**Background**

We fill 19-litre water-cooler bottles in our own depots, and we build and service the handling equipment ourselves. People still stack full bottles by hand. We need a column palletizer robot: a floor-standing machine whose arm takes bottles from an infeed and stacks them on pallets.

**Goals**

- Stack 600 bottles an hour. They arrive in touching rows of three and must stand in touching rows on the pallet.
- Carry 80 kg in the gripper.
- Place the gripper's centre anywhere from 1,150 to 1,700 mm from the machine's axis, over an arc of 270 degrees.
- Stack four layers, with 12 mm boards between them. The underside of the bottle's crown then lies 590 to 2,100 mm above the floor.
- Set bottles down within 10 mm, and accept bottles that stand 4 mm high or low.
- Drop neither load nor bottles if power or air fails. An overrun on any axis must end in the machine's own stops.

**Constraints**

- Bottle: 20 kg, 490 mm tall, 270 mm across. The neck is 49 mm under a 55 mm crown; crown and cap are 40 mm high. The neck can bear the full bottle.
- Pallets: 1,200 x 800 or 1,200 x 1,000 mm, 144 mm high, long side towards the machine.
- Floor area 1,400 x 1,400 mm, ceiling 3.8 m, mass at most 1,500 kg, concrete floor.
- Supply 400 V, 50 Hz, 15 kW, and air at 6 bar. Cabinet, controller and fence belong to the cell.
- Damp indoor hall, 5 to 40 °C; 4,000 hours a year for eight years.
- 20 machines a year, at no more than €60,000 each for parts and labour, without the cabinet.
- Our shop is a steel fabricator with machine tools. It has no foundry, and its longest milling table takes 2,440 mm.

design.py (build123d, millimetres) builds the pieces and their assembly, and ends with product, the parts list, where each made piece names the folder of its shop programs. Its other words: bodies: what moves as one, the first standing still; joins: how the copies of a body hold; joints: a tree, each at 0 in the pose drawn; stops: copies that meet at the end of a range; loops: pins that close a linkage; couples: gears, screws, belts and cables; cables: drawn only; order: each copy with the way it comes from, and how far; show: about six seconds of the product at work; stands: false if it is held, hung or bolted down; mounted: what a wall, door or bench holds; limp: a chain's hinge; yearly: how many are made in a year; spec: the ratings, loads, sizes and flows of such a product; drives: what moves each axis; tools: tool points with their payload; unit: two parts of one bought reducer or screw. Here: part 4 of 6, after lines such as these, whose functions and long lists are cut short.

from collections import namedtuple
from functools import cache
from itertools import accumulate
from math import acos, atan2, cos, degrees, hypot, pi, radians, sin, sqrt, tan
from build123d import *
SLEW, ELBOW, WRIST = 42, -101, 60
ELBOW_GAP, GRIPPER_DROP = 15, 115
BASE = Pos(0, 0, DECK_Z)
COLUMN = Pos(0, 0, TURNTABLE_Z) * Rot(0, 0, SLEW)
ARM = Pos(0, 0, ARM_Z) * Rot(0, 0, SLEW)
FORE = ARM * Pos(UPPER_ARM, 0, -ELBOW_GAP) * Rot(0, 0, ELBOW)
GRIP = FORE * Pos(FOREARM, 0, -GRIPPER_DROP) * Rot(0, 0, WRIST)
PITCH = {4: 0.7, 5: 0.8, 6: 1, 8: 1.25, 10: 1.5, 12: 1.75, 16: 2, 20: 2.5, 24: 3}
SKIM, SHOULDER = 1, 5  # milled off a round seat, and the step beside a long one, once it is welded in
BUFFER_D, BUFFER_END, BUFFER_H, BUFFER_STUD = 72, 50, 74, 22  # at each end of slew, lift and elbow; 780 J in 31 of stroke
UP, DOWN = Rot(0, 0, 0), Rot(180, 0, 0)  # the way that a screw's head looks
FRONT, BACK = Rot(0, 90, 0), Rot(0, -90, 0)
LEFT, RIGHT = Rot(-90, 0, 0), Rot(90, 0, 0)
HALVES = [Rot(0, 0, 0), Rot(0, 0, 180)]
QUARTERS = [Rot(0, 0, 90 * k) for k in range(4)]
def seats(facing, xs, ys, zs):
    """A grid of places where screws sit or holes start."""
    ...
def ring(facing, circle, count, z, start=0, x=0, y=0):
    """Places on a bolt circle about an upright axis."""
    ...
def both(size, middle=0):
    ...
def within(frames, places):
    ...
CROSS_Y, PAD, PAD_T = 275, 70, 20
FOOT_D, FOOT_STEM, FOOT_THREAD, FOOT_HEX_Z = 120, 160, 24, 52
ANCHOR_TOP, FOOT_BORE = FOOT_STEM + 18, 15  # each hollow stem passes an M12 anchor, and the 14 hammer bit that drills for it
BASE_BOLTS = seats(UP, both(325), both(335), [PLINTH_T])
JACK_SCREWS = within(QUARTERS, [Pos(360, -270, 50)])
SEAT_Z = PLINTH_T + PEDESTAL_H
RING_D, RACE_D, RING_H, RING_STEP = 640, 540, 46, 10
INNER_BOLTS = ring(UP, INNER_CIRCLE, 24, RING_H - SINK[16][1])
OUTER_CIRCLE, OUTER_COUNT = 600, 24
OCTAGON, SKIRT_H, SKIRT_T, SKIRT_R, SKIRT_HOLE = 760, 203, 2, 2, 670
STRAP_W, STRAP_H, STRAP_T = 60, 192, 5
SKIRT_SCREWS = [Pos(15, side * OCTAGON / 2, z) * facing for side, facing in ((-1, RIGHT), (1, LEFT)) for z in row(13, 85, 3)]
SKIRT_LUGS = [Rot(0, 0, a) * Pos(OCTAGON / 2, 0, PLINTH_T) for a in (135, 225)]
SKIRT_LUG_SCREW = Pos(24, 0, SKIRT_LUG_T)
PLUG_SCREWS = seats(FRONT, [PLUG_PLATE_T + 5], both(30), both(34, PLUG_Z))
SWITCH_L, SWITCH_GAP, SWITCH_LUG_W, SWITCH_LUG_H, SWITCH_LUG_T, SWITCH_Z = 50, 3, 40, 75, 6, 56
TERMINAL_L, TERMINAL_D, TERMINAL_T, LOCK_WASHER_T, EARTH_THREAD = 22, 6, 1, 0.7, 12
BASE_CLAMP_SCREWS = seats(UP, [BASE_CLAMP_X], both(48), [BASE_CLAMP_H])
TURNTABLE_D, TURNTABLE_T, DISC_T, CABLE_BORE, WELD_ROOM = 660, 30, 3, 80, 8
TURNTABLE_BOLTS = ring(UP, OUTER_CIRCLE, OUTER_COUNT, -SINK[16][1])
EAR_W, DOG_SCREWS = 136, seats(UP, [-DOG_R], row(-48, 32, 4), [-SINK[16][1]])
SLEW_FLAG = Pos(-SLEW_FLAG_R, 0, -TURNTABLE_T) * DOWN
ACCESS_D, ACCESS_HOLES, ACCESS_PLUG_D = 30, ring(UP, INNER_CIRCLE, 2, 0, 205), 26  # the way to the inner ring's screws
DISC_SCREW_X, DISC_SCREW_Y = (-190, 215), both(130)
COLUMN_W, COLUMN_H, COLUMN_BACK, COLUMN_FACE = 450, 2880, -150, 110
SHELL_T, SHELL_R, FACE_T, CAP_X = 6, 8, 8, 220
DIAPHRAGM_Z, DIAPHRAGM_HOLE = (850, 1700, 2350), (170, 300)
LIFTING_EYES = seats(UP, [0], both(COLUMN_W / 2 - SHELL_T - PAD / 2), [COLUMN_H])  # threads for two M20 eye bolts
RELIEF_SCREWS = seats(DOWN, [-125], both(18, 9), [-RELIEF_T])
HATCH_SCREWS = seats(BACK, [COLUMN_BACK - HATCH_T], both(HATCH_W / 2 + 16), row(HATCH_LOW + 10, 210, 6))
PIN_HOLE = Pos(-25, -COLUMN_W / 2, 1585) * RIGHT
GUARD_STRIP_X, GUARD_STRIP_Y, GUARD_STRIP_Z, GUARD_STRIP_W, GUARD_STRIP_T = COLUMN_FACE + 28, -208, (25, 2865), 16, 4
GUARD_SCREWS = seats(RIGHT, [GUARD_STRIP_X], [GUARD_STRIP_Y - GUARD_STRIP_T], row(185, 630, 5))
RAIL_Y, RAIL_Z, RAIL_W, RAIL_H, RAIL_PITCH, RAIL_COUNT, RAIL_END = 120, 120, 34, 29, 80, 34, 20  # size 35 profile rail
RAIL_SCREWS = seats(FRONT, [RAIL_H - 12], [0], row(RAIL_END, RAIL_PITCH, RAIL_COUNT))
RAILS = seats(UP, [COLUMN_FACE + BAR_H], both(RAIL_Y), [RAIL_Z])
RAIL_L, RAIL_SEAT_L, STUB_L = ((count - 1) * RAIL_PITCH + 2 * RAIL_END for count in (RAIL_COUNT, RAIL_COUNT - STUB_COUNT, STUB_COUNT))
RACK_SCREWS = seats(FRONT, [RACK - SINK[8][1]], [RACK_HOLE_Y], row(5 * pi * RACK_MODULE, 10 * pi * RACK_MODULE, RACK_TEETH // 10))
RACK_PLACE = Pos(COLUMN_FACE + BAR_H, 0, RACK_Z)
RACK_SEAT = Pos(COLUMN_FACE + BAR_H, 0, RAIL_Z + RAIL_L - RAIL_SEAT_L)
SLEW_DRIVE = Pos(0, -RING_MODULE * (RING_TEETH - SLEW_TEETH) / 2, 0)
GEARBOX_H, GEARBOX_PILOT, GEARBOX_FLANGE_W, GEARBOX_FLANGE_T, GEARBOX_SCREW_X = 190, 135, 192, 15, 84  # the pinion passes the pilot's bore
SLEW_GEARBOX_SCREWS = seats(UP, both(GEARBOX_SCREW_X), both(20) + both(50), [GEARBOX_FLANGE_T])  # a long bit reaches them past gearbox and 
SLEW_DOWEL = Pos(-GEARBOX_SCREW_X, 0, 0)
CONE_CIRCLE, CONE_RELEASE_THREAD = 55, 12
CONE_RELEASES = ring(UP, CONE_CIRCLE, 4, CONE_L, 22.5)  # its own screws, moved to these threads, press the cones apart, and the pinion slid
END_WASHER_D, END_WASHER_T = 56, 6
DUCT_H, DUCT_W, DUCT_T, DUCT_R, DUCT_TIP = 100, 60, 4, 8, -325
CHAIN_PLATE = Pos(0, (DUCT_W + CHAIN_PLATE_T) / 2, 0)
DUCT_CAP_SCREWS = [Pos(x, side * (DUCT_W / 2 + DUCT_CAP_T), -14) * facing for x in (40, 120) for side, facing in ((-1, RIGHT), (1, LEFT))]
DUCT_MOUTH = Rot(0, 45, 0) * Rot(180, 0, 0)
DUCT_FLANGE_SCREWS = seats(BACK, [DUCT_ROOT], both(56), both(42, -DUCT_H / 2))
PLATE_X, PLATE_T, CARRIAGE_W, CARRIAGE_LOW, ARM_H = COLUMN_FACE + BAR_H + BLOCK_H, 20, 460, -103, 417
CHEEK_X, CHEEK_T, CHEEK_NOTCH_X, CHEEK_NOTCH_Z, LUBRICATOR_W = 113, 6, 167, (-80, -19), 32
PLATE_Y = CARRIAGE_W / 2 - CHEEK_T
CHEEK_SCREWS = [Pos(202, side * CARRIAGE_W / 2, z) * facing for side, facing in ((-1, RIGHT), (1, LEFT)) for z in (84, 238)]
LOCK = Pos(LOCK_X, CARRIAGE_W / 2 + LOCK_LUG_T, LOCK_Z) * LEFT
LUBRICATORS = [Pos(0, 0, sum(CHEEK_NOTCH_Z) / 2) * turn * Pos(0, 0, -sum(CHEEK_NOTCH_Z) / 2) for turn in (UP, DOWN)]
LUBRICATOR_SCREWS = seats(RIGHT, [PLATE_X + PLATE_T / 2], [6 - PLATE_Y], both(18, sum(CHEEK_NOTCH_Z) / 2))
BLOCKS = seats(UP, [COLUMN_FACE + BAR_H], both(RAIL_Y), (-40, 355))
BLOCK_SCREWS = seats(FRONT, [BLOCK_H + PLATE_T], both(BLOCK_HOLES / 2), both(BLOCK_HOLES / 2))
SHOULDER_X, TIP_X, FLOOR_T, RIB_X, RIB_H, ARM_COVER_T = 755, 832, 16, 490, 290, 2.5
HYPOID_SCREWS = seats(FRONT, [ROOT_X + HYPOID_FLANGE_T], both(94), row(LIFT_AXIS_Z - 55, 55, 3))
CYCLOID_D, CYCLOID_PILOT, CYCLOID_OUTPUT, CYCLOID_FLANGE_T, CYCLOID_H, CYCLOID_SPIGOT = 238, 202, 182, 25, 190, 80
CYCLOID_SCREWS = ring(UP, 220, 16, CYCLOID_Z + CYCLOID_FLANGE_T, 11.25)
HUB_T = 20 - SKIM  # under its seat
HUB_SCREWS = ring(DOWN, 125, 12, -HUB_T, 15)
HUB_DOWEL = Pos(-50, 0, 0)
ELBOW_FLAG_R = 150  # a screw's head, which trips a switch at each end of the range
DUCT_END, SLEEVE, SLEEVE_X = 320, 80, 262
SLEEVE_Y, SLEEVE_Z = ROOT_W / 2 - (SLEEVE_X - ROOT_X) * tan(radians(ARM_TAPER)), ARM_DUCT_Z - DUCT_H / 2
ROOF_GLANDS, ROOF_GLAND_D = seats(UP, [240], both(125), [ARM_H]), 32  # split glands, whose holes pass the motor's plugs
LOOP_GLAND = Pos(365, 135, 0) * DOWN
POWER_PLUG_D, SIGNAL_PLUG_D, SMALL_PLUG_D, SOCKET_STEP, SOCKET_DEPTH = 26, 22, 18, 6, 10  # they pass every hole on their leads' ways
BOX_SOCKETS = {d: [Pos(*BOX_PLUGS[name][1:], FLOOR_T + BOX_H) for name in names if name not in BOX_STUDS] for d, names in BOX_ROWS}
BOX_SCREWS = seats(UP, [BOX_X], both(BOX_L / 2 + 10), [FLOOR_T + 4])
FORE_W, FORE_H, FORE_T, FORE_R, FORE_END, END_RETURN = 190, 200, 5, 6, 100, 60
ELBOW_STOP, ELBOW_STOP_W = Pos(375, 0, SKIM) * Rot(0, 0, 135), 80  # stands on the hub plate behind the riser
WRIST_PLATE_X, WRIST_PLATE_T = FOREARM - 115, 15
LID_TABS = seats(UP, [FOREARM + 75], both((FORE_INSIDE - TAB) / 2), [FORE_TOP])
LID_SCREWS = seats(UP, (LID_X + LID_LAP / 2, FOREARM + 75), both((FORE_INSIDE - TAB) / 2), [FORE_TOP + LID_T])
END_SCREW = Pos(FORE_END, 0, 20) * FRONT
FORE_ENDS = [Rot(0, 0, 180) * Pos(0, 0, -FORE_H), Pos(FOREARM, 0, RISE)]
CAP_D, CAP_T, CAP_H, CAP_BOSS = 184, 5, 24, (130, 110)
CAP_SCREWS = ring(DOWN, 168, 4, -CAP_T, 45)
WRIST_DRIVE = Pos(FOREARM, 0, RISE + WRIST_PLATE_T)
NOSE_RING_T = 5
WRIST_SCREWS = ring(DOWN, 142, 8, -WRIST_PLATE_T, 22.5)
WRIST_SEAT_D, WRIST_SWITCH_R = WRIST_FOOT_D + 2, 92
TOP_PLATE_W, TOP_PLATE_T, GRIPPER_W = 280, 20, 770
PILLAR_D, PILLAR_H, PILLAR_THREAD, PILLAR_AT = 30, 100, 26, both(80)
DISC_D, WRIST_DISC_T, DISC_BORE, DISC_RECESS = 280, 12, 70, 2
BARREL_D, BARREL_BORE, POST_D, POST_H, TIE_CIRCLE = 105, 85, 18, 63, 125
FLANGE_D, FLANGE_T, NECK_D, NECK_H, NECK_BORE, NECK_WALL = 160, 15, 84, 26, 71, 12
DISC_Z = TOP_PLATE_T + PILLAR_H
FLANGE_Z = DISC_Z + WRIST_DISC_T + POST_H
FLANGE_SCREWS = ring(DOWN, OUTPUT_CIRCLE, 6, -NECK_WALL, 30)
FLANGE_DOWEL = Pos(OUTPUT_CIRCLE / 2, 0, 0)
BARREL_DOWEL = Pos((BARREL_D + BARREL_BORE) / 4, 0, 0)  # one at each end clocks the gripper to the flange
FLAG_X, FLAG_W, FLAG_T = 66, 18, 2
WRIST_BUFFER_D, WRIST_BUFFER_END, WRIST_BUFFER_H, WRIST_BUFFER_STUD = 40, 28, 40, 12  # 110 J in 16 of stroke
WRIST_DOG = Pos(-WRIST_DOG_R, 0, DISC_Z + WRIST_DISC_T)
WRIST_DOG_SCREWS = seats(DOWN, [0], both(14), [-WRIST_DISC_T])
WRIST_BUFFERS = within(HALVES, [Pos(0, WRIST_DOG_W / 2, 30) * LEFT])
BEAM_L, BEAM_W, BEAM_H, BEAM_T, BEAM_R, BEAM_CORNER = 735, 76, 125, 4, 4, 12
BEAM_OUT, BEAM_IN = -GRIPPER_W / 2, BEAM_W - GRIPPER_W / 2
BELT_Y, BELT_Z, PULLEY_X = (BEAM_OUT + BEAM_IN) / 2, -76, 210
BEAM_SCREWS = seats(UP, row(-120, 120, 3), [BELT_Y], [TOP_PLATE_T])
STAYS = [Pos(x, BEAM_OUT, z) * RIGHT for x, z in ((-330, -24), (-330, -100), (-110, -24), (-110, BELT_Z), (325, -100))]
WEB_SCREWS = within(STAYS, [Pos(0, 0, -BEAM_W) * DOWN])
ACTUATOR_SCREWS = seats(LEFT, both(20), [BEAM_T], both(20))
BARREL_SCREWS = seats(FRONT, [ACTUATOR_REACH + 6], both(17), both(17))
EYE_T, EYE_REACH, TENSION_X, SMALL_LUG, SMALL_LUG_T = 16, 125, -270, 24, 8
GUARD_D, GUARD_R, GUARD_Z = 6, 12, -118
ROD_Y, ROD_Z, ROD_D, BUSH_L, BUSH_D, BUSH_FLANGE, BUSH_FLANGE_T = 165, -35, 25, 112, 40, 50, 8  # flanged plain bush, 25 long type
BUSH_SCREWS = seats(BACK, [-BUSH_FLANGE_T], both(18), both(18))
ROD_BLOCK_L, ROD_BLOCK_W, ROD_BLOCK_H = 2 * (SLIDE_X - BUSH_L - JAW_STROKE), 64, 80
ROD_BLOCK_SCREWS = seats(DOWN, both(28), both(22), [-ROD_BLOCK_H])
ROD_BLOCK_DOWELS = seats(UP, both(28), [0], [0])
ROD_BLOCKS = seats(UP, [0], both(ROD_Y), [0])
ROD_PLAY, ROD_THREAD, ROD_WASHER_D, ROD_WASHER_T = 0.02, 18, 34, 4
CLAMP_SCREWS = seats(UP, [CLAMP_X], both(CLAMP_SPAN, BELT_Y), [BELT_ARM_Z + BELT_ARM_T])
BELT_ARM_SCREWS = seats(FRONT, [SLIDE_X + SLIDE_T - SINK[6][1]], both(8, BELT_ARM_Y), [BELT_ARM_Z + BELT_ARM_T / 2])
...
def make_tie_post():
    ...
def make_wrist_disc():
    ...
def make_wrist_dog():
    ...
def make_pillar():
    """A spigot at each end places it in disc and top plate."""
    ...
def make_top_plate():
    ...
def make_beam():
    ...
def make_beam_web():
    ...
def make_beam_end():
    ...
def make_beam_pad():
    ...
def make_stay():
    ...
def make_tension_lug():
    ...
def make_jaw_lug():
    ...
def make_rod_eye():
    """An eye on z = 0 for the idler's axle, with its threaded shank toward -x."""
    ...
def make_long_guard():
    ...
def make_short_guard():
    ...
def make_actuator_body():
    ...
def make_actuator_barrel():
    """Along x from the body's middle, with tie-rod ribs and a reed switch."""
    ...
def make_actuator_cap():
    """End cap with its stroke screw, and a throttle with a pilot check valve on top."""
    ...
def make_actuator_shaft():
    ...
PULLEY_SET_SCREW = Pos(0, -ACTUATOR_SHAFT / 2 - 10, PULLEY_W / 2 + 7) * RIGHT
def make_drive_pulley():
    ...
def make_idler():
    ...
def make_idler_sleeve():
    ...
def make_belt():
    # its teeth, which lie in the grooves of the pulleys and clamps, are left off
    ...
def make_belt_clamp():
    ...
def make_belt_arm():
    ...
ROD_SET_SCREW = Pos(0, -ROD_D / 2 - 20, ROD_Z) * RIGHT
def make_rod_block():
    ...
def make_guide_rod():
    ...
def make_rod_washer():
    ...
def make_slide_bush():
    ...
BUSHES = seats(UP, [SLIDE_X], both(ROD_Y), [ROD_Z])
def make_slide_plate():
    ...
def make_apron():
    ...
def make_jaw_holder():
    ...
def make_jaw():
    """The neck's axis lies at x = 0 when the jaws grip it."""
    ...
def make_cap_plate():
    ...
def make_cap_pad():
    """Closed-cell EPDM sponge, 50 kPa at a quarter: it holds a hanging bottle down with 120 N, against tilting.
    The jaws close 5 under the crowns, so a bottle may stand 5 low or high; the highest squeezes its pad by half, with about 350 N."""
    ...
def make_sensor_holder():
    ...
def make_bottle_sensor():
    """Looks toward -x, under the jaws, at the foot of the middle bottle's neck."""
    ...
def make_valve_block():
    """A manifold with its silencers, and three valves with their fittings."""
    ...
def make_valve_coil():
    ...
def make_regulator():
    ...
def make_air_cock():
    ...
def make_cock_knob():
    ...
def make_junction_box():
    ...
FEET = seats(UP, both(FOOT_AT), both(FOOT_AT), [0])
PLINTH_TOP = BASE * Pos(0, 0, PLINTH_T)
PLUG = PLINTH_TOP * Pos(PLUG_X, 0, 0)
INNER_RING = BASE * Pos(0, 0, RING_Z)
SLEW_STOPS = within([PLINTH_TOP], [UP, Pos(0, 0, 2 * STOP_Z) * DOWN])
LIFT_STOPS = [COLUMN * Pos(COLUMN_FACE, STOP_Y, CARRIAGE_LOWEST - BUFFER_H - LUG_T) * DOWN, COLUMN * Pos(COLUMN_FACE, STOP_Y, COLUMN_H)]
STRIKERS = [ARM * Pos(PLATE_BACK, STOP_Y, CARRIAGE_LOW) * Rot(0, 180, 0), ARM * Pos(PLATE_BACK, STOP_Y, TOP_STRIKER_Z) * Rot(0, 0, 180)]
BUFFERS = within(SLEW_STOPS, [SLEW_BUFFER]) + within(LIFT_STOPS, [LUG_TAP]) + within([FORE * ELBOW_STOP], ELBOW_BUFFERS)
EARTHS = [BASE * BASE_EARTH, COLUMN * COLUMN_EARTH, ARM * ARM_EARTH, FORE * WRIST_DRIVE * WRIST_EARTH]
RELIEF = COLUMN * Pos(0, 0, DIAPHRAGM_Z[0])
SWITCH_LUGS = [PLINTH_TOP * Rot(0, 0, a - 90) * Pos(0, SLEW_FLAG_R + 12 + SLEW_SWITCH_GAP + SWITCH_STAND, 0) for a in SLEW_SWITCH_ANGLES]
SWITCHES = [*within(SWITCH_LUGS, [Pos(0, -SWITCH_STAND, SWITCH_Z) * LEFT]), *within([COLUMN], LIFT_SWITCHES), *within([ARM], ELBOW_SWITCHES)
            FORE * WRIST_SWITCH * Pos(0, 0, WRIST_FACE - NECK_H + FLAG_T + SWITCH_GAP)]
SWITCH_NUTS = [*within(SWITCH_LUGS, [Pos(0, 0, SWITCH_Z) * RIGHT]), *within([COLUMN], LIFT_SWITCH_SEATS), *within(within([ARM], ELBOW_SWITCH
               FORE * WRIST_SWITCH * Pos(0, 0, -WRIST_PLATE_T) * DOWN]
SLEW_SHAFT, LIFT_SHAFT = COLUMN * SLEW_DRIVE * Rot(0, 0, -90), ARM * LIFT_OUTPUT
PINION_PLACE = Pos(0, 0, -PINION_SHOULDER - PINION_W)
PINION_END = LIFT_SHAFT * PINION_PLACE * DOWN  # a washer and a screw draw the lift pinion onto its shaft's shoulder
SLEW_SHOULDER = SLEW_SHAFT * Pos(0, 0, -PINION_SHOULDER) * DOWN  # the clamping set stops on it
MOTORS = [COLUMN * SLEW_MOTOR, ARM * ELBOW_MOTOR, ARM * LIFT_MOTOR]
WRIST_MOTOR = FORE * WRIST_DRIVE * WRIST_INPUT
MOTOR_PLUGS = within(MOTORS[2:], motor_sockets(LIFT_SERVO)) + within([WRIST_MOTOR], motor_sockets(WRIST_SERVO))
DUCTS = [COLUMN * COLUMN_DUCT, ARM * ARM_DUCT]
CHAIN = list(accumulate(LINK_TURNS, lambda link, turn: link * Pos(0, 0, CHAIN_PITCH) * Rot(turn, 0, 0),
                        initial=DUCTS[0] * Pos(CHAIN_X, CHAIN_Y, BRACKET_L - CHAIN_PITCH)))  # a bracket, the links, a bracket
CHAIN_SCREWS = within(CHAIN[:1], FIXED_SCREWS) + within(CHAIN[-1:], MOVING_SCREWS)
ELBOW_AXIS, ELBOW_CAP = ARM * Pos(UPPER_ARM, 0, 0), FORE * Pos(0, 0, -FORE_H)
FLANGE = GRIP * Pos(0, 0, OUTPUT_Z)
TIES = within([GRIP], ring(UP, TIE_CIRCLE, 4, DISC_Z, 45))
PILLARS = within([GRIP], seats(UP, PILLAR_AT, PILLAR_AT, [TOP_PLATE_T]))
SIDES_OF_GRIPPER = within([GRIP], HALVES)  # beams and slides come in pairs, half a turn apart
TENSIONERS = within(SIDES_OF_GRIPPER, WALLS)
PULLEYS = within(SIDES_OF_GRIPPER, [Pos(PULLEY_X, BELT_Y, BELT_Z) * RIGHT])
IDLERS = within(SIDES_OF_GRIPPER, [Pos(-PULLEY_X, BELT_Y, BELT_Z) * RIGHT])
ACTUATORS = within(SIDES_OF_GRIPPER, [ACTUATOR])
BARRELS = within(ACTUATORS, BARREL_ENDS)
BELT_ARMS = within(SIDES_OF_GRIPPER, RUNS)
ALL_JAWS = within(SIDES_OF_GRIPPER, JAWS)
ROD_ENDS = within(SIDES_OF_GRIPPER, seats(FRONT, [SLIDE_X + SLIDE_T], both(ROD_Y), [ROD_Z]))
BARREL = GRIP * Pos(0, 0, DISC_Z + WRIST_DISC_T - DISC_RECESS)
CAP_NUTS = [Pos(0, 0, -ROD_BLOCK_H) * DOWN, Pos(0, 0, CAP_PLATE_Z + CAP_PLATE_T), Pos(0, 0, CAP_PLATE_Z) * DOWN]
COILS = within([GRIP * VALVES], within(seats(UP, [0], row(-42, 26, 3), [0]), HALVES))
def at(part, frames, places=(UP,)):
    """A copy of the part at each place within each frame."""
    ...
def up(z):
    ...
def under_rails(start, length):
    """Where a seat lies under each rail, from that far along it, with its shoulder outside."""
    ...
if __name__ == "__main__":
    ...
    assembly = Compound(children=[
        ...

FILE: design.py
        *at(make_stud(12, ANCHOR_TOP), FEET, up(ANCHOR_TOP)),  # Floor anchor
        *at(make_washer(13, 24, 2.5), FEET, up(FOOT_STEM)),  # Anchor washer
        *at(make_nut(12, 10.8), FEET, up(FOOT_STEM + 2.5)),  # Anchor nut
        BASE * make_base_plate(),  # Base plate-1
        *at(make_washer(21, 37, 3), BASE, BASE_BOLTS),  # Base washer
        *at(make_hex_bolt(20, 80), BASE, within(BASE_BOLTS, up(3))),  # Base bolt
        *at(make_set_screw(16, 50), BASE, JACK_SCREWS),  # Jack screw
        *at(make_pedestal(), PLINTH_TOP, QUARTERS[1::2]),  # Pedestal
        BASE * Pos(0, 0, SEAT_Z) * make_ring_seat(),  # Ring seat-1
        PLUG * make_plug_plate(),  # Plug plate-1
        PLUG * make_base_plug(),  # Base plug-1
        *at(make_cap_screw(5, 12), PLUG, PLUG_SCREWS),  # Plug screw
        PLINTH_TOP * make_base_clamp(),  # Base cable clamp-1

        *at(make_cap_screw(6, 60), PLINTH_TOP, BASE_CLAMP_SCREWS),  # Base clamp screw, thread lock
        *at(make_slew_stop(), SLEW_STOPS),  # Slew stop
        *at(make_stop_lug(), LIFT_STOPS + STRIKERS),  # Stop lug
        *at(make_buffer(), BUFFERS),  # Buffer
        *at(make_ring_terminal(), EARTHS),  # Earth terminal
        *at(make_washer(6.4, 11, LOCK_WASHER_T), EARTHS, up(TERMINAL_T)),  # Earth lock washer
        *at(make_button_screw(6, 12), EARTHS, up(TERMINAL_T + LOCK_WASHER_T)),  # Earth screw
        *at(make_switch_lug(), SWITCH_LUGS),  # Switch lug
        *at(make_switch(), SWITCHES),  # Axis switch
        *at(make_nut(12, 6), SWITCH_NUTS),  # Switch nut
        INNER_RING * make_inner_ring(),  # Slewing ring inner-1
        *at(make_cap_screw(16, 50), INNER_RING, INNER_BOLTS),  # Inner ring screw
        PLINTH_TOP * make_front_skirt(),  # Front skirt-1
        PLINTH_TOP * HALVES[1] * make_rear_skirt(),  # Rear skirt-1
        *at(make_skirt_top(), PLINTH_TOP * Pos(0, 0, SKIRT_H), HALVES),  # Skirt top
        *at(make_seam_strap(), PLINTH_TOP, seats(UP, [0], both(OCTAGON / 2 - SKIRT_T - STRAP_T / 2), [0])),  # Seam strap
        *at(make_skirt_lug(), BASE, SKIRT_LUGS),  # Skirt lug
        *at(make_button_screw(8, 16), BASE, within(SKIRT_LUGS, [SKIRT_LUG_SCREW])),  # Skirt lug screw, thread lock
        *at(make_button_screw(5, 8), PLINTH_TOP, SKIRT_SCREWS),  # Skirt screw, thread lock

        INNER_RING * Rot(0, 0, SLEW) * make_outer_ring(),  # Slewing ring outer-1
        COLUMN * make_turntable(),  # Turntable-1
        *at(make_cap_screw(16, 50), COLUMN, TURNTABLE_BOLTS),  # Turntable screw, thread lock
        COLUMN * make_rear_disc(),  # Rear turntable cover-1
        COLUMN * make_front_disc(),  # Front turntable cover-1
        *at(make_button_screw(6, 12), COLUMN, seats(UP, DISC_SCREW_X, DISC_SCREW_Y, [DISC_T])),  # Turntable cover screw, thread lock
        COLUMN * ACCESS_HOLES[0] * Pos(0, 0, DISC_T) * make_grommet(ACCESS_PLUG_D, 0, DISC_T),  # Access plug-1
        COLUMN * make_slew_dog(),  # Slew dog-1
        *at(make_cap_screw(16, 40), COLUMN, DOG_SCREWS),  # Dog screw, thread lock
        COLUMN * SLEW_FLAG * Pos(0, 0, 100) * make_cap_screw(16, 120),  # Slew flag screw-1
        COLUMN * SLEW_FLAG * make_nut(16, 14.8),  # Slew flag nut-1
        COLUMN * make_column_shell(),  # Column shell-1
        COLUMN * make_column_face(),  # Column face-1
        *at(make_diaphragm(), COLUMN, seats(UP, [0], [0], DIAPHRAGM_Z)),  # Diaphragm
        RELIEF * make_strain_relief(),  # Strain relief clamp-1
        *at(make_cap_screw(6, 30), RELIEF, RELIEF_SCREWS),  # Strain relief screw, thread lock
        COLUMN * Pos(0, 0, -TURNTABLE_T) * DOWN * make_grommet(CABLE_BORE, CABLE_BORE - 8, TURNTABLE_T),  # Turntable grommet-1
        COLUMN * Pos(0, 0, COLUMN_H) * make_column_cap(),  # Column cap-1
        *at(make_thread_pad(), COLUMN, within(LIFTING_EYES, up(-PAD_T))),  # Lifting pad
        COLUMN * make_guard_strip(),  # Guard strip-1
        *at(make_guard_tab(), COLUMN, within(GUARD_SCREWS, up(-GUARD_STRIP_T))),  # Guard tab
        *at(make_button_screw(5, 10), COLUMN, GUARD_SCREWS),  # Guard strip screw, thread lock
        COLUMN * make_hatch(),  # Hatch-1
        *at(make_button_screw(6, 8), COLUMN, HATCH_SCREWS),  # Hatch screw, thread lock
        COLUMN * PIN_HOLE * make_blanking_plug(),  # Service plug-1
        COLUMN * under_rails(RAIL_L - RAIL_SEAT_L, RAIL_SEAT_L)[1] * make_rail_seat(),  # Rail seat-1
        *at(make_rail_stub(), COLUMN, under_rails(0, STUB_L)),  # Rail seat stub
        COLUMN * RACK_SEAT * make_rack_seat(),  # Rack seat-1
        *at(make_rail(), COLUMN, RAILS),  # Profile rail
        *at(make_cap_screw(8, 35), COLUMN, within(RAILS, RAIL_SCREWS)),  # Rail screw
        COLUMN * RACK_PLACE * make_rack(),  # Rack-1
        *at(make_cap_screw(8, 45), COLUMN * RACK_PLACE, RACK_SCREWS),  # Rack screw
        DUCTS[0] * make_column_duct(),  # Column duct-1
        DUCTS[0] * make_duct_flange(),  # Duct flange-1
        *at(make_button_screw(6, 12), DUCTS[0], DUCT_FLANGE_SCREWS),  # Duct flange screw, thread lock
        DUCTS[0] * DUCT_MOUTH * make_duct_cap(),  # Column duct cap-1
        DUCTS[1] * DUCT_MOUTH * make_duct_cap(),  # Arm duct cap-1
        *at(make_button_screw(4, 6), DUCTS, within([DUCT_MOUTH], DUCT_CAP_SCREWS)),  # Duct cap screw, thread lock
        DUCTS[0] * CHAIN_PLATE * make_chain_plate(),  # Column chain plate-1
        DUCTS[1] * CHAIN_PLATE * make_chain_plate(),  # Arm chain plate-1
        CHAIN[0] * make_fixed_bracket(),  # Fixed chain bracket-1
        *at(make_chain_link(), CHAIN[1:-1]),  # Cable chain link
        CHAIN[-1] * make_moving_bracket(),  # Moving chain bracket-1
        *at(make_cap_screw(5, 55), CHAIN_SCREWS),  # Chain screw, thread lock
        COLUMN * SLEW_DRIVE * make_slew_gearbox(),  # Slew gearbox-1
        SLEW_SHAFT * make_slew_output(),  # Slew gearbox output-1
        MOTORS[0] * make_input_hub(TURN_SERVO),  # Slew gearbox input-1
        *at(make_cap_screw(12, 40), COLUMN * SLEW_DRIVE, SLEW_GEARBOX_SCREWS),  # Slew gearbox screw, thread lock
        COLUMN * SLEW_DRIVE * SLEW_DOWEL * Pos(0, 0, -15) * make_dowel(10, 30),  # Slew gearbox dowel-1
        SLEW_SHOULDER * make_slew_pinion(),  # Slew pinion-1
        SLEW_SHOULDER * make_cone_lock(),  # Cone lock-1
        *at(make_servo_case(TURN_SERVO), MOTORS[:2]),  # Servo motor
        *at(make_servo_rotor(TURN_SERVO), MOTORS[:2]),  # Servo rotor
        *at(make_cap_screw(10, 30), MOTORS, motor_screws(TURN_SERVO)),  # Motor screw
        *at(make_motor_plug(), MOTOR_PLUGS),  # Motor plug

        *at(make_guide_block(), ARM, BLOCKS),  # Guide block
        *at(make_cap_screw(8, 30), ARM, within(BLOCKS, BLOCK_SCREWS)),  # Block screw
        ARM * make_carriage_plate(),  # Carriage plate-1
        *at(make_cheek(), ARM, seats(UP, [0], both(PLATE_Y + CHEEK_T / 2), [0])),  # Cheek
        *at(make_button_screw(5, 12), ARM, CHEEK_SCREWS),  # Cheek screw, thread lock
        ARM * make_switch_cam(),  # Switch cam-1
        ARM * make_lock_lug(),  # Lock lug-1
        ARM * LOCK * Pos(0, 0, 56) * make_hex_bolt(20, 80),  # Lock bolt-1
        ARM * LOCK * make_nut(20, 18),  # Lock nut-1
        *at(make_lubricator(), ARM, LUBRICATORS),  # Lubricator
        *at(make_cap_screw(5, 35), ARM, within(LUBRICATORS, LUBRICATOR_SCREWS)),  # Lubricator screw
        ARM * SIDES[0] * make_left_side(),  # Left arm side-1
        ARM * SIDES[1] * make_right_side(),  # Right arm side-1
        ARM * make_arm_tip(),  # Arm tip-1
        ARM * make_arm_floor(),  # Arm floor-1
        ARM * make_arm_roof(),  # Arm roof-1
        *at(make_button_screw(5, 12), ARM, ROOF_SCREWS),  # Roof screw, thread lock
        ARM * make_arm_rib(),  # Arm rib-1
        *at(make_doubler(), ARM, DOUBLERS),  # Doubler
        *at(make_cover_tab(), within([ARM], COVER_TABS + ROOF_TABS) + within([FORE], LID_TABS)),  # Cover tab
        ARM * SLOPE * make_arm_cover(),  # Arm cover-1
        ARM * SLOPE * make_tip_cover(),  # Tip cover-1
        *at(make_button_screw(5, 8), ARM, COVER_SCREWS),  # Arm cover screw, thread lock
        ARM * COVER_GLAND * make_grommet(30, 24, ARM_COVER_T),  # Grommet-1
        DUCTS[1] * make_arm_duct(),  # Arm duct-1
        DUCTS[1] * Pos(DUCT_END - DUCT_TIP, DUCT_W / 2, 0) * Rot(0, 0, -45) * make_duct_end(),  # Duct end-1
        ARM * Pos(SLEEVE_X, 0, SLEEVE_Z) * make_duct_sleeve(),  # Duct sleeve-1
        *at(make_gland(ROOF_GLAND_D, 36, 14), ARM, ROOF_GLANDS),  # Cable gland
        *at(make_gland(32, 42, 27), [ARM * LOOP_GLAND, ELBOW_CAP * Pos(0, 0, -CAP_H) * DOWN]),  # Conduit gland
        ARM * make_terminal_box(),  # Terminal box-1
        *at(make_cap_screw(6, 16), ARM, BOX_SCREWS),  # Terminal box screw, thread lock
        *at(make_box_plug(POWER_PLUG_D), ARM, BOX_SOCKETS[POWER_PLUG_D]),  # Power plug
        *at(make_box_plug(SIGNAL_PLUG_D), ARM, BOX_SOCKETS[SIGNAL_PLUG_D]),  # Signal plug
        *at(make_box_plug(SMALL_PLUG_D), ARM, BOX_SOCKETS[SMALL_PLUG_D]),  # Small plug
        ARM * make_lift_gearbox(),  # Lift gearbox-1
        LIFT_SHAFT * make_lift_output(),  # Lift gearbox output-1
        MOTORS[2] * make_input_hub(LIFT_SERVO),  # Lift gearbox input-1
        *at(make_cap_screw(12, 35), ARM, HYPOID_SCREWS),  # Lift gearbox screw, thread lock
        LIFT_SHAFT * PINION_PLACE * make_lift_pinion(),  # Lift pinion-1
        LIFT_SHAFT * KEY_PLACE * make_key(),  # Pinion key-1
        PINION_END * make_end_washer(),  # End washer-1
        PINION_END * Pos(0, 0, END_WASHER_T) * make_cap_screw(12, 30),  # Pinion screw, thread lock-1
        MOTORS[2] * make_servo_case(LIFT_SERVO),  # Lift motor-1
        MOTORS[2] * make_servo_rotor(LIFT_SERVO),  # Lift rotor-1
        ELBOW_AXIS * make_elbow_reducer(),  # Elbow reducer-1
        ELBOW_AXIS * Rot(0, 0, ELBOW) * make_elbow_output(),  # Elbow reducer output-1
        MOTORS[1] * make_input_hub(TURN_SERVO),  # Elbow reducer input-1
        *at(make_cap_screw(10, 40), ELBOW_AXIS, CYCLOID_SCREWS),  # Elbow reducer screw

        *at(make_forearm_side(), FORE, seats(UP, [0], both((FORE_W - FORE_T) / 2), [0])),  # Forearm side
        *at(make_forearm_end(), FORE, FORE_ENDS),  # Forearm end
        *at(make_button_screw(6, 8), FORE, within(FORE_ENDS, [END_SCREW])),  # Blanking screw, thread lock
        FORE * make_forearm_back(),  # Forearm back-1
        FORE * make_forearm_belly(),  # Forearm belly-1
        FORE * make_hub_plate(),  # Hub plate-1
        *at(make_cap_screw(12, 40), FORE, HUB_SCREWS),  # Hub screw
        FORE * HUB_DOWEL * Pos(0, 0, -14) * make_dowel(10, 30),  # Hub dowel-1
        FORE * Pos(ELBOW_FLAG_R, 0, SKIM) * make_cap_screw(12, 16),  # Elbow flag screw, thread lock-1
        FORE * ELBOW_STOP * make_elbow_stop(),  # Elbow stop-1
        ELBOW_CAP * make_elbow_cap(),  # Elbow cap-1
        *at(make_button_screw(5, 10), ELBOW_CAP, CAP_SCREWS),  # Elbow cap screw
        FORE * WRIST_DRIVE * make_wrist_plate(),  # Wrist plate-1
        FORE * FORE_ENDS[1] * make_stop_bracket(),  # Stop bracket-1
        FORE * FORE_ENDS[1] * make_wrist_stop(),  # Wrist stop-1
        FORE * make_nose_lid(),  # Nose lid-1
        *at(make_button_screw(5, 8), FORE, LID_SCREWS),  # Lid screw, thread lock
        FORE * WRIST_DRIVE * make_wrist_reducer(),  # Wrist reducer-1
        FLANGE * Pos(0, 0, -WRIST_FACE) * make_wrist_output(),  # Wrist reducer output-1
        WRIST_MOTOR * make_input_hub(WRIST_SERVO),  # Wrist reducer input-1
        FORE * WRIST_DRIVE * make_nose_ring(),  # Nose ring-1
        *at(make_cap_screw(8, 30), FORE * WRIST_DRIVE, within(WRIST_SCREWS, up(NOSE_RING_T))),  # Wrist reducer screw
        WRIST_MOTOR * make_servo_case(WRIST_SERVO),  # Wrist motor-1
        WRIST_MOTOR * make_servo_rotor(WRIST_SERVO),  # Wrist rotor-1
        *at(make_cap_screw(6, 20), WRIST_MOTOR, motor_screws(WRIST_SERVO)),  # Wrist motor screw

        FLANGE * make_wrist_flange(),  # Wrist flange-1
        *at(make_cap_screw(8, 25), FLANGE, FLANGE_SCREWS),  # Flange screw
        FLANGE * FLANGE_DOWEL * Pos(0, 0, -8) * make_dowel(8, 20),  # Flange dowel-1
        FLANGE * Pos(0, 0, -NECK_H) * make_home_flag(),  # Home flag-1
        FLANGE * Pos(-FLAG_X, 0, FLAG_T - NECK_H) * make_button_screw(6, 12),  # Flag screw, thread lock-1
        BARREL * make_wrist_barrel(),  # Wrist barrel-1
        *at(make_dowel(5, 16), BARREL * BARREL_DOWEL, up(-7) + up(POST_H + DISC_RECESS - 9)),  # Barrel dowel
        *at(make_tie_post(), TIES, up(WRIST_DISC_T)),  # Tie post
        *at(make_cap_screw(10, 100), TIES, [DOWN]),  # Tie screw
        *at(make_nut(10, 8.4), TIES, up(FLANGE_Z + FLANGE_T - DISC_Z)),  # Tie nut
        GRIP * Pos(0, 0, DISC_Z) * make_wrist_disc(),  # Wrist disc-1
        GRIP * WRIST_DOG * make_wrist_dog(),  # Wrist dog-1
        *at(make_cap_screw(10, 25), GRIP * WRIST_DOG, WRIST_DOG_SCREWS),  # Wrist dog screw, thread lock
        *at(make_wrist_buffer(), GRIP * WRIST_DOG, WRIST_BUFFERS),  # Wrist buffer
        *at(make_pillar(), PILLARS),  # Pillar
        *at(make_cap_screw(10, 30), PILLARS, up(PILLAR_H + WRIST_DISC_T)),  # Disc screw
        *at(make_cap_screw(10, 40), PILLARS, [Pos(0, 0, -TOP_PLATE_T) * DOWN]),  # Pillar screw
        GRIP * make_top_plate(),  # Top plate-1
        *at(make_beam(), SIDES_OF_GRIPPER),  # Beam
        *at(make_beam_web(), SIDES_OF_GRIPPER),  # Beam web
        *at(make_beam_end(), SIDES_OF_GRIPPER, seats(UP, both((BEAM_L - BEAM_T) / 2), [0], [0])),  # Beam end
        *at(make_beam_pad(), SIDES_OF_GRIPPER),  # Beam pad
        *at(make_cap_screw(8, 35), SIDES_OF_GRIPPER, BEAM_SCREWS),  # Beam screw
        *at(make_stay(), SIDES_OF_GRIPPER, within(STAYS, up(BEAM_T - BEAM_W))),  # Stay
        *at(make_cap_screw(6, 16), SIDES_OF_GRIPPER, STAYS),  # Stay screw, thread lock
        *at(make_button_screw(6, 16), SIDES_OF_GRIPPER, WEB_SCREWS),  # Web screw, thread lock
        *at(make_long_guard(), SIDES_OF_GRIPPER, [Pos(0, BEAM_OUT + BEAM_T + GUARD_D / 2, 0)]),  # Long guard
        *at(make_short_guard(), SIDES_OF_GRIPPER, [Pos(0, BEAM_OUT + BEAM_T + GUARD_D / 2, 0)]),  # Short guard
        *at(make_actuator_body(), ACTUATORS),  # Rotary actuator
        *at(make_actuator_barrel(), BARRELS),  # Actuator barrel
        *at(make_actuator_cap(), BARRELS),  # Actuator cap
        *at(make_cap_screw(5, 100), BARRELS, BARREL_SCREWS),  # Barrel screw
        *at(make_actuator_shaft(), ACTUATORS, [RIGHT]),  # Actuator shaft
        *at(make_cap_screw(6, 16), ACTUATORS, ACTUATOR_SCREWS),  # Actuator screw, thread lock
        *at(make_drive_pulley(), PULLEYS),  # Drive pulley
        *at(make_set_screw(6, 10), PULLEYS, [PULLEY_SET_SCREW]),  # Pulley set screw, thread lock
        *at(make_idler(), IDLERS),  # Idler pulley
        *at(make_idler_sleeve(), IDLERS),  # Idler sleeve
        *at(make_cap_screw(10, 120), IDLERS, up(BEAM_W / 2 + EYE_T)),  # Idler axle
        *at(make_nut(10, 8.4), IDLERS, [DOWN * Pos(0, 0, BEAM_W / 2 + EYE_T)]),  # Axle nut
        *at(make_tension_lug(), TENSIONERS, [Pos(TENSION_X, 0, 0)]),  # Tension lug
        *at(make_rod_eye(), TENSIONERS, [Pos(-PULLEY_X, 0, 0)]),  # Rod eye
        *at(make_nut(8, 6.8), TENSIONERS, [Pos(TENSION_X, 0, EYE_T / 2 + 2) * BACK]),  # Tension nut
        *at(make_belt(), SIDES_OF_GRIPPER, [Pos(0, BELT_Y, BELT_Z)]),  # Toothed belt
        *at(make_rod_block(), GRIP, ROD_BLOCKS),  # Rod block
        *at(make_cap_screw(8, 100), GRIP, within(ROD_BLOCKS, ROD_BLOCK_SCREWS)),  # Rod block screw
        *at(make_dowel(6, 24), GRIP * Pos(0, 0, -12), within(ROD_BLOCKS, ROD_BLOCK_DOWELS)),  # Rod block dowel
        *at(make_guide_rod(), GRIP, within(ROD_BLOCKS, [Pos(0, 0, ROD_Z) * FRONT])),  # Guide rod
        *at(make_set_screw(8, 20), GRIP, within(ROD_BLOCKS, [ROD_SET_SCREW])),  # Rod set screw, thread lock
        *at(make_rod_washer(), ROD_ENDS),  # Rod washer
        *at(make_button_screw(8, 20), ROD_ENDS, up(ROD_WASHER_T)),  # Rod end screw, thread lock
        *at(make_stud(16, CAP_POST_L), GRIP, within(ROD_BLOCKS, up(CAP_POST_GRIP - ROD_BLOCK_H))),  # Cap post
        GRIP * Pos(0, 0, CAP_PLATE_Z) * make_cap_plate(),  # Cap plate-1
        *at(make_cap_pad(), GRIP, CAP_PADS),  # Cap pad

        *at(make_nut(16, 14.8), GRIP, [post * nut for nut in CAP_NUTS for post in ROD_BLOCKS]),  # Cap post nut
        GRIP * VALVES * make_valve_block(),  # Valve block-1
        *at(make_valve_coil(), COILS),  # Valve coil
        *at(make_cap_screw(5, 35), GRIP * VALVES, VALVE_SCREWS),  # Valve screw
        *at(make_regulator(), GRIP, REGULATORS),  # Pressure regulator
        GRIP * AIR_COCK * make_air_cock(),  # Air cock-1
        GRIP * AIR_COCK * make_cock_knob(),  # Air cock knob-1
        GRIP * JUNCTION * make_junction_box(),  # Junction box-1
        *at(make_cap_screw(5, 30), GRIP * JUNCTION, JUNCTION_SCREWS),  # Junction box screw

        *at(make_slide_plate(), SIDES_OF_GRIPPER),  # Slide plate
        *at(make_slide_bush(), SIDES_OF_GRIPPER, BUSHES),  # Slide bush
        *at(make_cap_screw(5, 20), SIDES_OF_GRIPPER, within(BUSHES, BUSH_SCREWS)),  # Bush screw
        *at(make_belt_arm(), BELT_ARMS),  # Belt arm
        *at(make_cap_screw(6, 20), BELT_ARMS, BELT_ARM_SCREWS),  # Belt arm screw, thread lock
        *at(make_belt_clamp(), BELT_ARMS),  # Belt clamp
        *at(make_cap_screw(6, 20), BELT_ARMS, CLAMP_SCREWS),  # Belt clamp screw
        *at(make_apron(), SIDES_OF_GRIPPER),  # Apron
        *at(make_cap_screw(8, 16), SIDES_OF_GRIPPER, APRON_SCREWS),  # Apron screw, thread lock
        *at(make_jaw_lug(), ALL_JAWS, [Pos(JAW_LUG_X, 0, 0) * DOWN]),  # Adjuster lug
        *at(make_hex_bolt(8, 60), ALL_JAWS, [Pos(HOLDER_X + HOLDER_L + 60, 0, -HOLDER_T / 2) * FRONT]),  # Adjuster screw
        *at(make_nut(8, 6.8), ALL_JAWS, [Pos(JAW_LUG_X + SMALL_LUG_T, 0, -HOLDER_T / 2) * FRONT]),  # Adjuster nut
        *at(make_jaw_holder(), ALL_JAWS),  # Jaw holder
        *at(make_cap_screw(8, 25), ALL_JAWS, HOLDER_SCREWS),  # Holder screw, thread lock
        *at(make_jaw(), ALL_JAWS),  # Jaw
        *at(make_washer(8.4, 16, 1.6), ALL_JAWS, JAW_SCREWS),  # Jaw washer
        *at(make_cap_screw(8, 35), ALL_JAWS, within(JAW_SCREWS, up(1.6))),  # Jaw screw, thread lock
        GRIP * SENSOR * make_sensor_holder(),  # Sensor holder-1
        GRIP * SENSOR * make_bottle_sensor(),  # Bottle sensor-1
        *at(make_cap_screw(5, 40), GRIP * SENSOR, SENSOR_SCREWS),  # Sensor screw, thread lock
    ])


# ================================================================ the product
S235, S355, ALU, GEAR_STEEL = "mild steel S235", "structural steel S355", "aluminium 6061-T6", "case-hardening steel 16MnCr5"
ORANGE, GREY, SKIRT_GREY, DARK, CREAM = "#f4560f paint", "#b0afa8 paint", "#9a988f paint", "#4c4b48 paint", "#e4decb paint"
BLACK, MOTOR_BLACK, ZINC, BRIGHT = "black plastic", "#1c2027 paint", "zinc steel", "aluminium"
PIECES, COUNT = {}, {}
LOCKED = {f"{name} screw": f"{name} screw, thread lock" for name in (  # these stretch too little to keep their preload without it
    "Skirt lug", "Skirt", "Turntable", "Turntable cover", "Hatch", "Duct cap", "Pinion", "Terminal box", "Arm cover", "Blanking",
    "Lid", "Flag", "Actuator", "Rod end", "Apron", "Holder", "Jaw", "Chain", "Strain relief", "Elbow flag", "Stay", "Web", "Pulley set", "Rod set", "Belt arm",
    "Base clamp", "Dog", "Wrist dog", "Guard strip", "Duct flange", "Slew gearbox", "Lift gearbox", "Cheek", "Roof", "Sensor")}


def made(material, finish, counts, folder=None):
    for name, count in counts.items():
        PIECES[name], COUNT[name] = {"folder": folder or name.lower().replace(" ", "_"), "material": material, "finish": finish}, count


def bought(what, counts, finish=None, grams=None, **more):
    for name, count in counts.items():
        PIECES[LOCKED.get(name, name)], COUNT[name] = {"bought": what, **({"finish": finish, "grams": grams} if finish else {}), **more}, count


def threads(places, size, length, skip=0, male=False, pitch=None):
    ends = lambda place: [list((place * Pos(0, 0, -z)).position) for z in (skip, skip + length)]
    return [{"male": male, "d": size, "pitch": pitch or PITCH[size], "from": a, "to": b} for a, b in map(ends, places)]


def motor_threads(servo, place):
    return threads(within([place], motor_screws(servo)), servo.screw, 2 * servo.screw, servo.flange)


made(S235, CREAM, {"Deck": 1, "Frame rail": 4, "Cross member": 2, "Thread pad": 4, "Foot pad": 4})
made(S235, GREY, {"Lifting pad": 2}, "thread_pad")
made(S235, DARK, {"Base plate": 1, "Pedestal": 2, "Ring seat": 1, "Plug plate": 1, "Switch lug": 2})
made(S235, SKIRT_GREY, {"Front skirt": 1, "Rear skirt": 1, "Skirt top": 2, "Seam strap": 2, "Skirt lug": 2, "Rear turntable cover": 1, "Front turntable cover": 1})
made(S235, GREY, {"Turntable": 1, "Column shell": 1, "Column face": 1, "Diaphragm": 3, "Column cap": 1, "Hatch": 1, "Stop lug": 4, "Column duct": 1,
                  "Duct flange": 1, "Guard strip": 1, "Guard tab": len(GUARD_SCREWS)})
made(S355, DARK, {"Slew dog": 1, "Slew stop": 2})
made(S355, ORANGE, {"Stop bracket": 1, "Wrist stop": 1, "Wrist dog": 1})
made(S235, DARK, {"Rail seat": 1, "Rail seat stub": 2, "Rack seat": 1})
made(S235, ORANGE, {"Carriage plate": 1, "Cheek": 2, "Left arm side": 1, "Right arm side": 1, "Arm tip": 1, "Arm floor": 1, "Arm roof": 1, "Arm rib": 1,
                    "Cover tab": 12, "Arm cover": 1, "Tip cover": 1, "Arm duct": 1, "Duct end": 1, "Duct sleeve": 1, "Forearm side": 2, "Forearm end": 2,
                    "Forearm back": 1, "Forearm belly": 1, "Hub plate": 1, "Wrist plate": 1, "Nose lid": 1, "Beam": 2, "Beam web": 2, "Beam end": 4,
                    "Beam pad": 2, "Tension lug": 4, "Switch cam": 1, "Lock lug": 1, "Doubler": 2, "Elbow stop": 1})
for link, colour in (("Column", GREY), ("Arm", ORANGE)):
    made(S235, colour, {f"{link} duct cap": 1}, "duct_cap")
    made(S235, colour, {f"{link} chain plate": 1}, "chain_plate")
made(S235, "#8d9096 paint", {"Apron": 2, "Adjuster lug": 6, "Sensor holder": 1})
made(S235, ZINC, {"Home flag": 1})
made(S235, ORANGE, {"Nose ring": 1})
made("steel C45", ZINC, {"End washer": 1, "Wrist flange": 1, "Rod washer": 4})
made("stainless steel 304", "stainless steel", {"Long guard": 2, "Short guard": 2})
made(GEAR_STEEL, "blackened steel", {"Slew pinion": 1, "Lift pinion": 1})
made(ALU, ORANGE, {"Elbow cap": 1})
made(ALU, BRIGHT, {"Wrist barrel": 1, "Tie post": 4, "Wrist disc": 1, "Pillar": 4, "Top plate": 1, "Stay": 10, "Rod block": 2, "Cap plate": 1,
                   "Slide plate": 2, "Belt arm": 4, "Jaw holder": 6})
made("acetal (POM)", "#2b3140 plastic", {"Jaw": 6})
made("foam", "black rubber", {"Cap pad": len(CAP_PADS)})

for pad, size in (("Thread pad", 20), ("Lifting pad", 20), ("Foot pad", FOOT_THREAD)):
    PIECES[pad]["threads"] = threads(up(PAD_T), size, PAD_T)
PIECES["Column face"]["threads"] = threads(LIFT_SWITCH_SEATS, 12, FACE_T, pitch=1)
PIECES["Wrist plate"]["threads"] = threads([Pos(-WRIST_SWITCH_R, 0, SKIM)], 12, WRIST_PLATE_T + SKIM, pitch=1)

for size, counts in {
    "ISO4762 M5x12": {"Plug screw": 4}, "ISO4762 M5x20": {"Bush screw": 16}, "ISO4762 M5x30": {"Junction box screw": 2},
    "ISO4762 M5x35": {"Lubricator screw": 4, "Valve screw": 2}, "ISO4762 M5x40": {"Sensor screw": 2}, "ISO4762 M5x55": {"Chain screw": 8}, "ISO4762 M5x100": {"Barrel screw": 16},
    "ISO4762 M6x16": {"Terminal box screw": 2, "Actuator screw": 8, "Stay screw": 10}, "ISO4762 M6x20": {"Wrist motor screw": 4, "Belt arm screw": 8, "Belt clamp screw": 8},
    "ISO4762 M6x30": {"Strain relief screw": 2}, "ISO4762 M6x60": {"Base clamp screw": 2}, "ISO4762 M8x16": {"Apron screw": 12}, "ISO4762 M8x25": {"Flange screw": 6, "Holder screw": 12},
    "ISO4762 M8x30": {"Block screw": 16, "Wrist reducer screw": 8}, "ISO4762 M8x35": {"Rail screw": 2 * RAIL_COUNT, "Beam screw": 6, "Jaw screw": 12},
    "ISO4762 M8x45": {"Rack screw": len(RACK_SCREWS)}, "ISO4762 M8x100": {"Rod block screw": 8}, "ISO4762 M10x30": {"Motor screw": 12, "Disc screw": 4},
    "ISO4762 M10x25": {"Wrist dog screw": len(WRIST_DOG_SCREWS)}, "ISO4762 M10x40": {"Elbow reducer screw": len(CYCLOID_SCREWS), "Pillar screw": 4}, "ISO4762 M10x100": {"Tie screw": 4}, "ISO4762 M10x120": {"Idler axle": 2},
    "ISO4762 M12x16": {"Elbow flag screw": 1}, "ISO4762 M12x30": {"Pinion screw": 1}, "ISO4762 M12x35": {"Lift gearbox screw": len(HYPOID_SCREWS)},
    "ISO4762 M12x40": {"Hub screw": 12, "Slew gearbox screw": len(SLEW_GEARBOX_SCREWS)}, "ISO4762 M16x40": {"Dog screw": len(DOG_SCREWS)},
    "ISO4762 M16x50": {"Turntable screw": OUTER_COUNT, "Inner ring screw": len(INNER_BOLTS)}, "ISO4762 M16x120": {"Slew flag screw": 1},
    "ISO7380 M4x6": {"Duct cap screw": 8}, "ISO7380 M5x8": {"Skirt screw": len(SKIRT_SCREWS), "Lid screw": 4, "Arm cover screw": 6},
    "ISO7380 M5x10": {"Elbow cap screw": 4, "Guard strip screw": len(GUARD_SCREWS)}, "ISO7380 M5x12": {"Cheek screw": 4, "Roof screw": 4},
    "ISO7380 M6x8": {"Blanking screw": 2, "Hatch screw": len(HATCH_SCREWS)}, "ISO7380 M6x12": {"Turntable cover screw": 4, "Flag screw": 1, "Earth screw": 4, "Duct flange screw": 4},
    "ISO7380 M6x16": {"Web screw": 10}, "ISO7380 M8x16": {"Skirt lug screw": 2}, "ISO7380 M8x20": {"Rod end screw": 4},
    "ISO4017 M8x60": {"Adjuster screw": 6}, "ISO4017 M20x80": {"Base bolt": 4, "Lock bolt": 1}, "ROD M16x120": {"Cap post": 2},
    "ISO4026 M6x10": {"Pulley set screw": 2}, "ISO4026 M8x20": {"Rod set screw": 2}, "ISO4026 M16x50": {"Jack screw": 4},
    "ISO4032 M8": {"Tension nut": 4, "Adjuster nut": 6}, "ISO4032 M10": {"Tie nut": 4, "Axle nut": 2}, "ISO4032 M12": {"Anchor nut": 4},
    "ISO4032 M16": {"Slew flag nut": 1, "Cap post nut": 6}, "ISO4032 M20": {"Lock nut": 1}, "ISO4032 M24": {"Foot nut": 4}, "ISO4035 M12x1": {"Switch nut": len(SWITCHES)},
    "ISO7089 M8": {"Jaw washer": 12}, "ISO7089 M12": {"Anchor washer": 4}, "ISO7089 M20": {"Base washer": 4},
    "ISO2338 5x16": {"Barrel dowel": 2}, "ISO2338 6x24": {"Rod block dowel": 4}, "ISO2338 8x20": {"Flange dowel": 1}, "ISO2338 10x30": {"Hub dowel": 1, "Slew gearbox dowel": 1},
}.items():
    bought(size, counts)

SLEWING_RING = "slewing ring 640 x 56, sealed four-point ball bearing, inner gear module 5, 80 teeth"
SLEW_GEARBOX = "planetary gearbox size 142 with plain shaft 40 h6, 70:1, 550 N m, 1650 N m in an emergency stop"
LIFT_GEARBOX = "hypoid gearbox size 150, 15:1, 260 N m, 520 N m in an emergency stop"
ELBOW_REDUCER = "cycloidal reducer size 160 with motor flange, 156:1, 1600 N m, output bearing 4000 N m, 8000 N m in an emergency stop"
WRIST_REDUCER = "right-angle hollow cycloidal reducer size 140, 115:1, 268 N m, output bearing 1160 N m"
TURN_MOTOR = "AC servo motor 400 V 3 kW 9.5 N m 3000 rpm with multi-turn absolute encoder, thermistor and 18 N m brake"
LIFT_MOTOR_NAME = "AC servo motor 400 V 5 kW 16 N m 3000 rpm with multi-turn absolute encoder, thermistor and 28 N m brake"
WRIST_MOTOR_NAME = "AC servo motor 400 V 0.75 kW 2.4 N m 3000 rpm with multi-turn absolute encoder, thermistor and 4 N m brake"
ROTARY = "pneumatic rack rotary actuator, bore 40, 270 degrees, 14 N m at 6 bar, with reed switches and pilot check valves"

bought("hollow-stem levelling foot M24, 120 across, bored 15 for a through anchor", {"Levelling foot": 4}, ZINC, 900, threads=threads(up(FOOT_STEM), FOOT_THREAD, FOOT_STEM - FOOT_HEX_Z, male=True))
bought("bonded floor anchor rod M12", {"Floor anchor": 4}, ZINC, 160, threads=threads([UP], 12, ANCHOR_TOP, male=True))  # the 110 that lie in the concrete are left off
bought("heavy-duty keyed supply connector with 400 V 35 A, 24 V, signal and air modules", {"Base plug": 1}, "#77797b paint", 900)
bought("solid polyurethane buffer 72 x 74, M16, 780 J", {"Buffer": len(BUFFERS)}, "black rubber", 380, material="rubber", threads=threads([UP], 16, BUFFER_STUD, male=True))
bought("solid polyurethane buffer 40 x 40, M8, 110 J", {"Wrist buffer": len(WRIST_BUFFERS)}, "black rubber", 60, material="rubber", threads=threads([UP], 8, WRIST_BUFFER_STUD, male=True))
bought("ring terminal M6 for a 6 mm2 earth wire", {"Earth terminal": 4}, "tin", 3, material="copper")
bought("serrated lock washer DIN 6798 A 6.4", {"Earth lock washer": 4}, ZINC, 0.4)
bought("strain relief clamp for six cables, with elastomer inserts", {"Strain relief clamp": 1}, BLACK, 130, material="PA6-GF30")
bought("strain relief clamp for thirteen cables, with elastomer inserts", {"Base cable clamp": 1}, BLACK, 140, material="PA6-GF30")
bought("inductive proximity switch M12 x 1, range 4, 24 V", {"Axis switch": len(SWITCHES)}, "nickel", 30, threads=threads(up(SWITCH_L), 12, SWITCH_L, male=True, pitch=1))
bought("diffuse photoelectric sensor, range 300, 24 V", {"Bottle sensor": 1}, "#1f56b5 plastic", 80)
bought(SLEWING_RING, {"Slewing ring inner": 1}, "steel", 34000)
bought(SLEWING_RING, {"Slewing ring outer": 1}, "steel", 31000, threads=threads(ring(UP, OUTER_CIRCLE, OUTER_COUNT, RING_STEP + RING_H), 16, RING_H))
bought("profile rail size 35 with two blocks", {"Profile rail": 2}, "steel", 16900)
bought("profile rail size 35 with two blocks", {"Guide block": 4}, "steel", 1450, threads=threads(BLOCK_SCREWS, 8, 12, PLATE_T))
bought("hardened rack module 4, 40 x 40, 170 teeth", {"Rack": 1}, "blackened steel", 22700, material="steel C45")
bought("parallel key DIN 6885 A 12 x 8 x 40", {"Pinion key": 1}, "steel", 28)
bought("self-centring cone clamping set 40 x 75 x 54, 2800 N m with its seven M8 at 41 N m", {"Cone lock": 1}, "steel", 1200, threads=threads(CONE_RELEASES, 8, CONE_RELEASE_THREAD))
bought("closed cable chain 135 x 50, pitch 58, with strain relief brackets", {"Fixed chain bracket": 1, "Cable chain link": len(CHAIN) - 2, "Moving chain bracket": 1}, "#2a2b2d plastic", 135, material="PA6-GF30")
bought(SLEW_GEARBOX, {"Slew gearbox": 1}, MOTOR_BLACK, 12000, threads=motor_threads(TURN_SERVO, Pos(0, 0, GEARBOX_H)))
bought(SLEW_GEARBOX, {"Slew gearbox output": 1}, "steel", 5500)
bought(SLEW_GEARBOX, {"Slew gearbox input": 1}, "steel", 500)
bought(LIFT_GEARBOX, {"Lift gearbox": 1}, MOTOR_BLACK, 11000, threads=motor_threads(LIFT_SERVO, LIFT_MOTOR))
bought(LIFT_GEARBOX, {"Lift gearbox output": 1}, "steel", 4800, threads=threads([SHAFT_TAP], 12, SHAFT_THREAD))
bought(LIFT_GEARBOX, {"Lift gearbox input": 1}, "steel", 500)
bought(ELBOW_REDUCER, {"Elbow reducer": 1}, MOTOR_BLACK, 15500, threads=motor_threads(TURN_SERVO, Pos(0, 0, CYCLOID_H)))
bought(ELBOW_REDUCER, {"Elbow reducer output": 1}, "steel", 11000, threads=threads(within(up(-ELBOW_GAP), HUB_SCREWS), 12, 24, HUB_T))
bought(ELBOW_REDUCER, {"Elbow reducer input": 1}, "steel", 500)
bought(WRIST_REDUCER, {"Wrist reducer": 1}, "steel", 6500, threads=threads(WRIST_SCREWS, 8, 14, WRIST_PLATE_T) + motor_threads(WRIST_SERVO, WRIST_INPUT))
bought(WRIST_REDUCER, {"Wrist reducer output": 1}, "steel", 4500, threads=threads(within(up(WRIST_FACE), FLANGE_SCREWS), 8, 16, NECK_WALL))
bought(WRIST_REDUCER, {"Wrist reducer input": 1}, "steel", 200)
bought(TURN_MOTOR, {"Servo motor": 2}, MOTOR_BLACK, 10000)
bought(TURN_MOTOR, {"Servo rotor": 2}, "steel", 4500)
bought(LIFT_MOTOR_NAME, {"Lift motor": 1}, MOTOR_BLACK, 13000, threads=threads(motor_sockets(LIFT_SERVO), 20, 12, pitch=1.5))
bought(LIFT_MOTOR_NAME, {"Lift rotor": 1}, "steel", 5500)
bought(WRIST_MOTOR_NAME, {"Wrist motor": 1}, MOTOR_BLACK, 3000, threads=threads(motor_sockets(WRIST_SERVO), 20, 12, pitch=1.5))
bought(WRIST_MOTOR_NAME, {"Wrist rotor": 1}, "steel", 1200)
bought("keyed round motor plug, 400 V 30 A or encoder insert", {"Motor plug": len(MOTOR_PLUGS)}, "nickel", 90, threads=threads([UP], 20, 10, male=True, pitch=1.5))
bought("grease cartridge for profile rail blocks", {"Lubricator": 2}, BLACK, 150)
bought("blanking plug M12 with a low head", {"Service plug": 1}, "blackened steel", 14, threads=threads([UP], 12, 8, male=True))
bought("grommet 30 / 24", {"Grommet": 1}, "black rubber", 5, material="rubber")
bought("blind grommet 26", {"Access plug": 1}, "black rubber", 6, material="rubber")
bought("long grommet 80 / 72", {"Turntable grommet": 1}, "black rubber", 45, material="rubber")
bought("split cable gland M32 x 1.5 for made-up leads", {"Cable gland": 2}, BLACK, 25, threads=threads([UP], ROOF_GLAND_D, 10, male=True, pitch=1.5))
bought("conduit gland M32 x 1.5", {"Conduit gland": 2}, "nickel", 90, threads=threads([UP], 32, 10, male=True, pitch=1.5))
bought("distribution box 210 x 92 x 184, 400 V 32 A, with a screened power section, 15 keyed sockets and earth studs", {"Terminal box": 1}, "#b9bbb8 paint", 2300,
       threads=[thread for d, sockets in BOX_SOCKETS.items() for thread in threads(sockets, d - SOCKET_STEP, SOCKET_DEPTH + 2, pitch=1)])
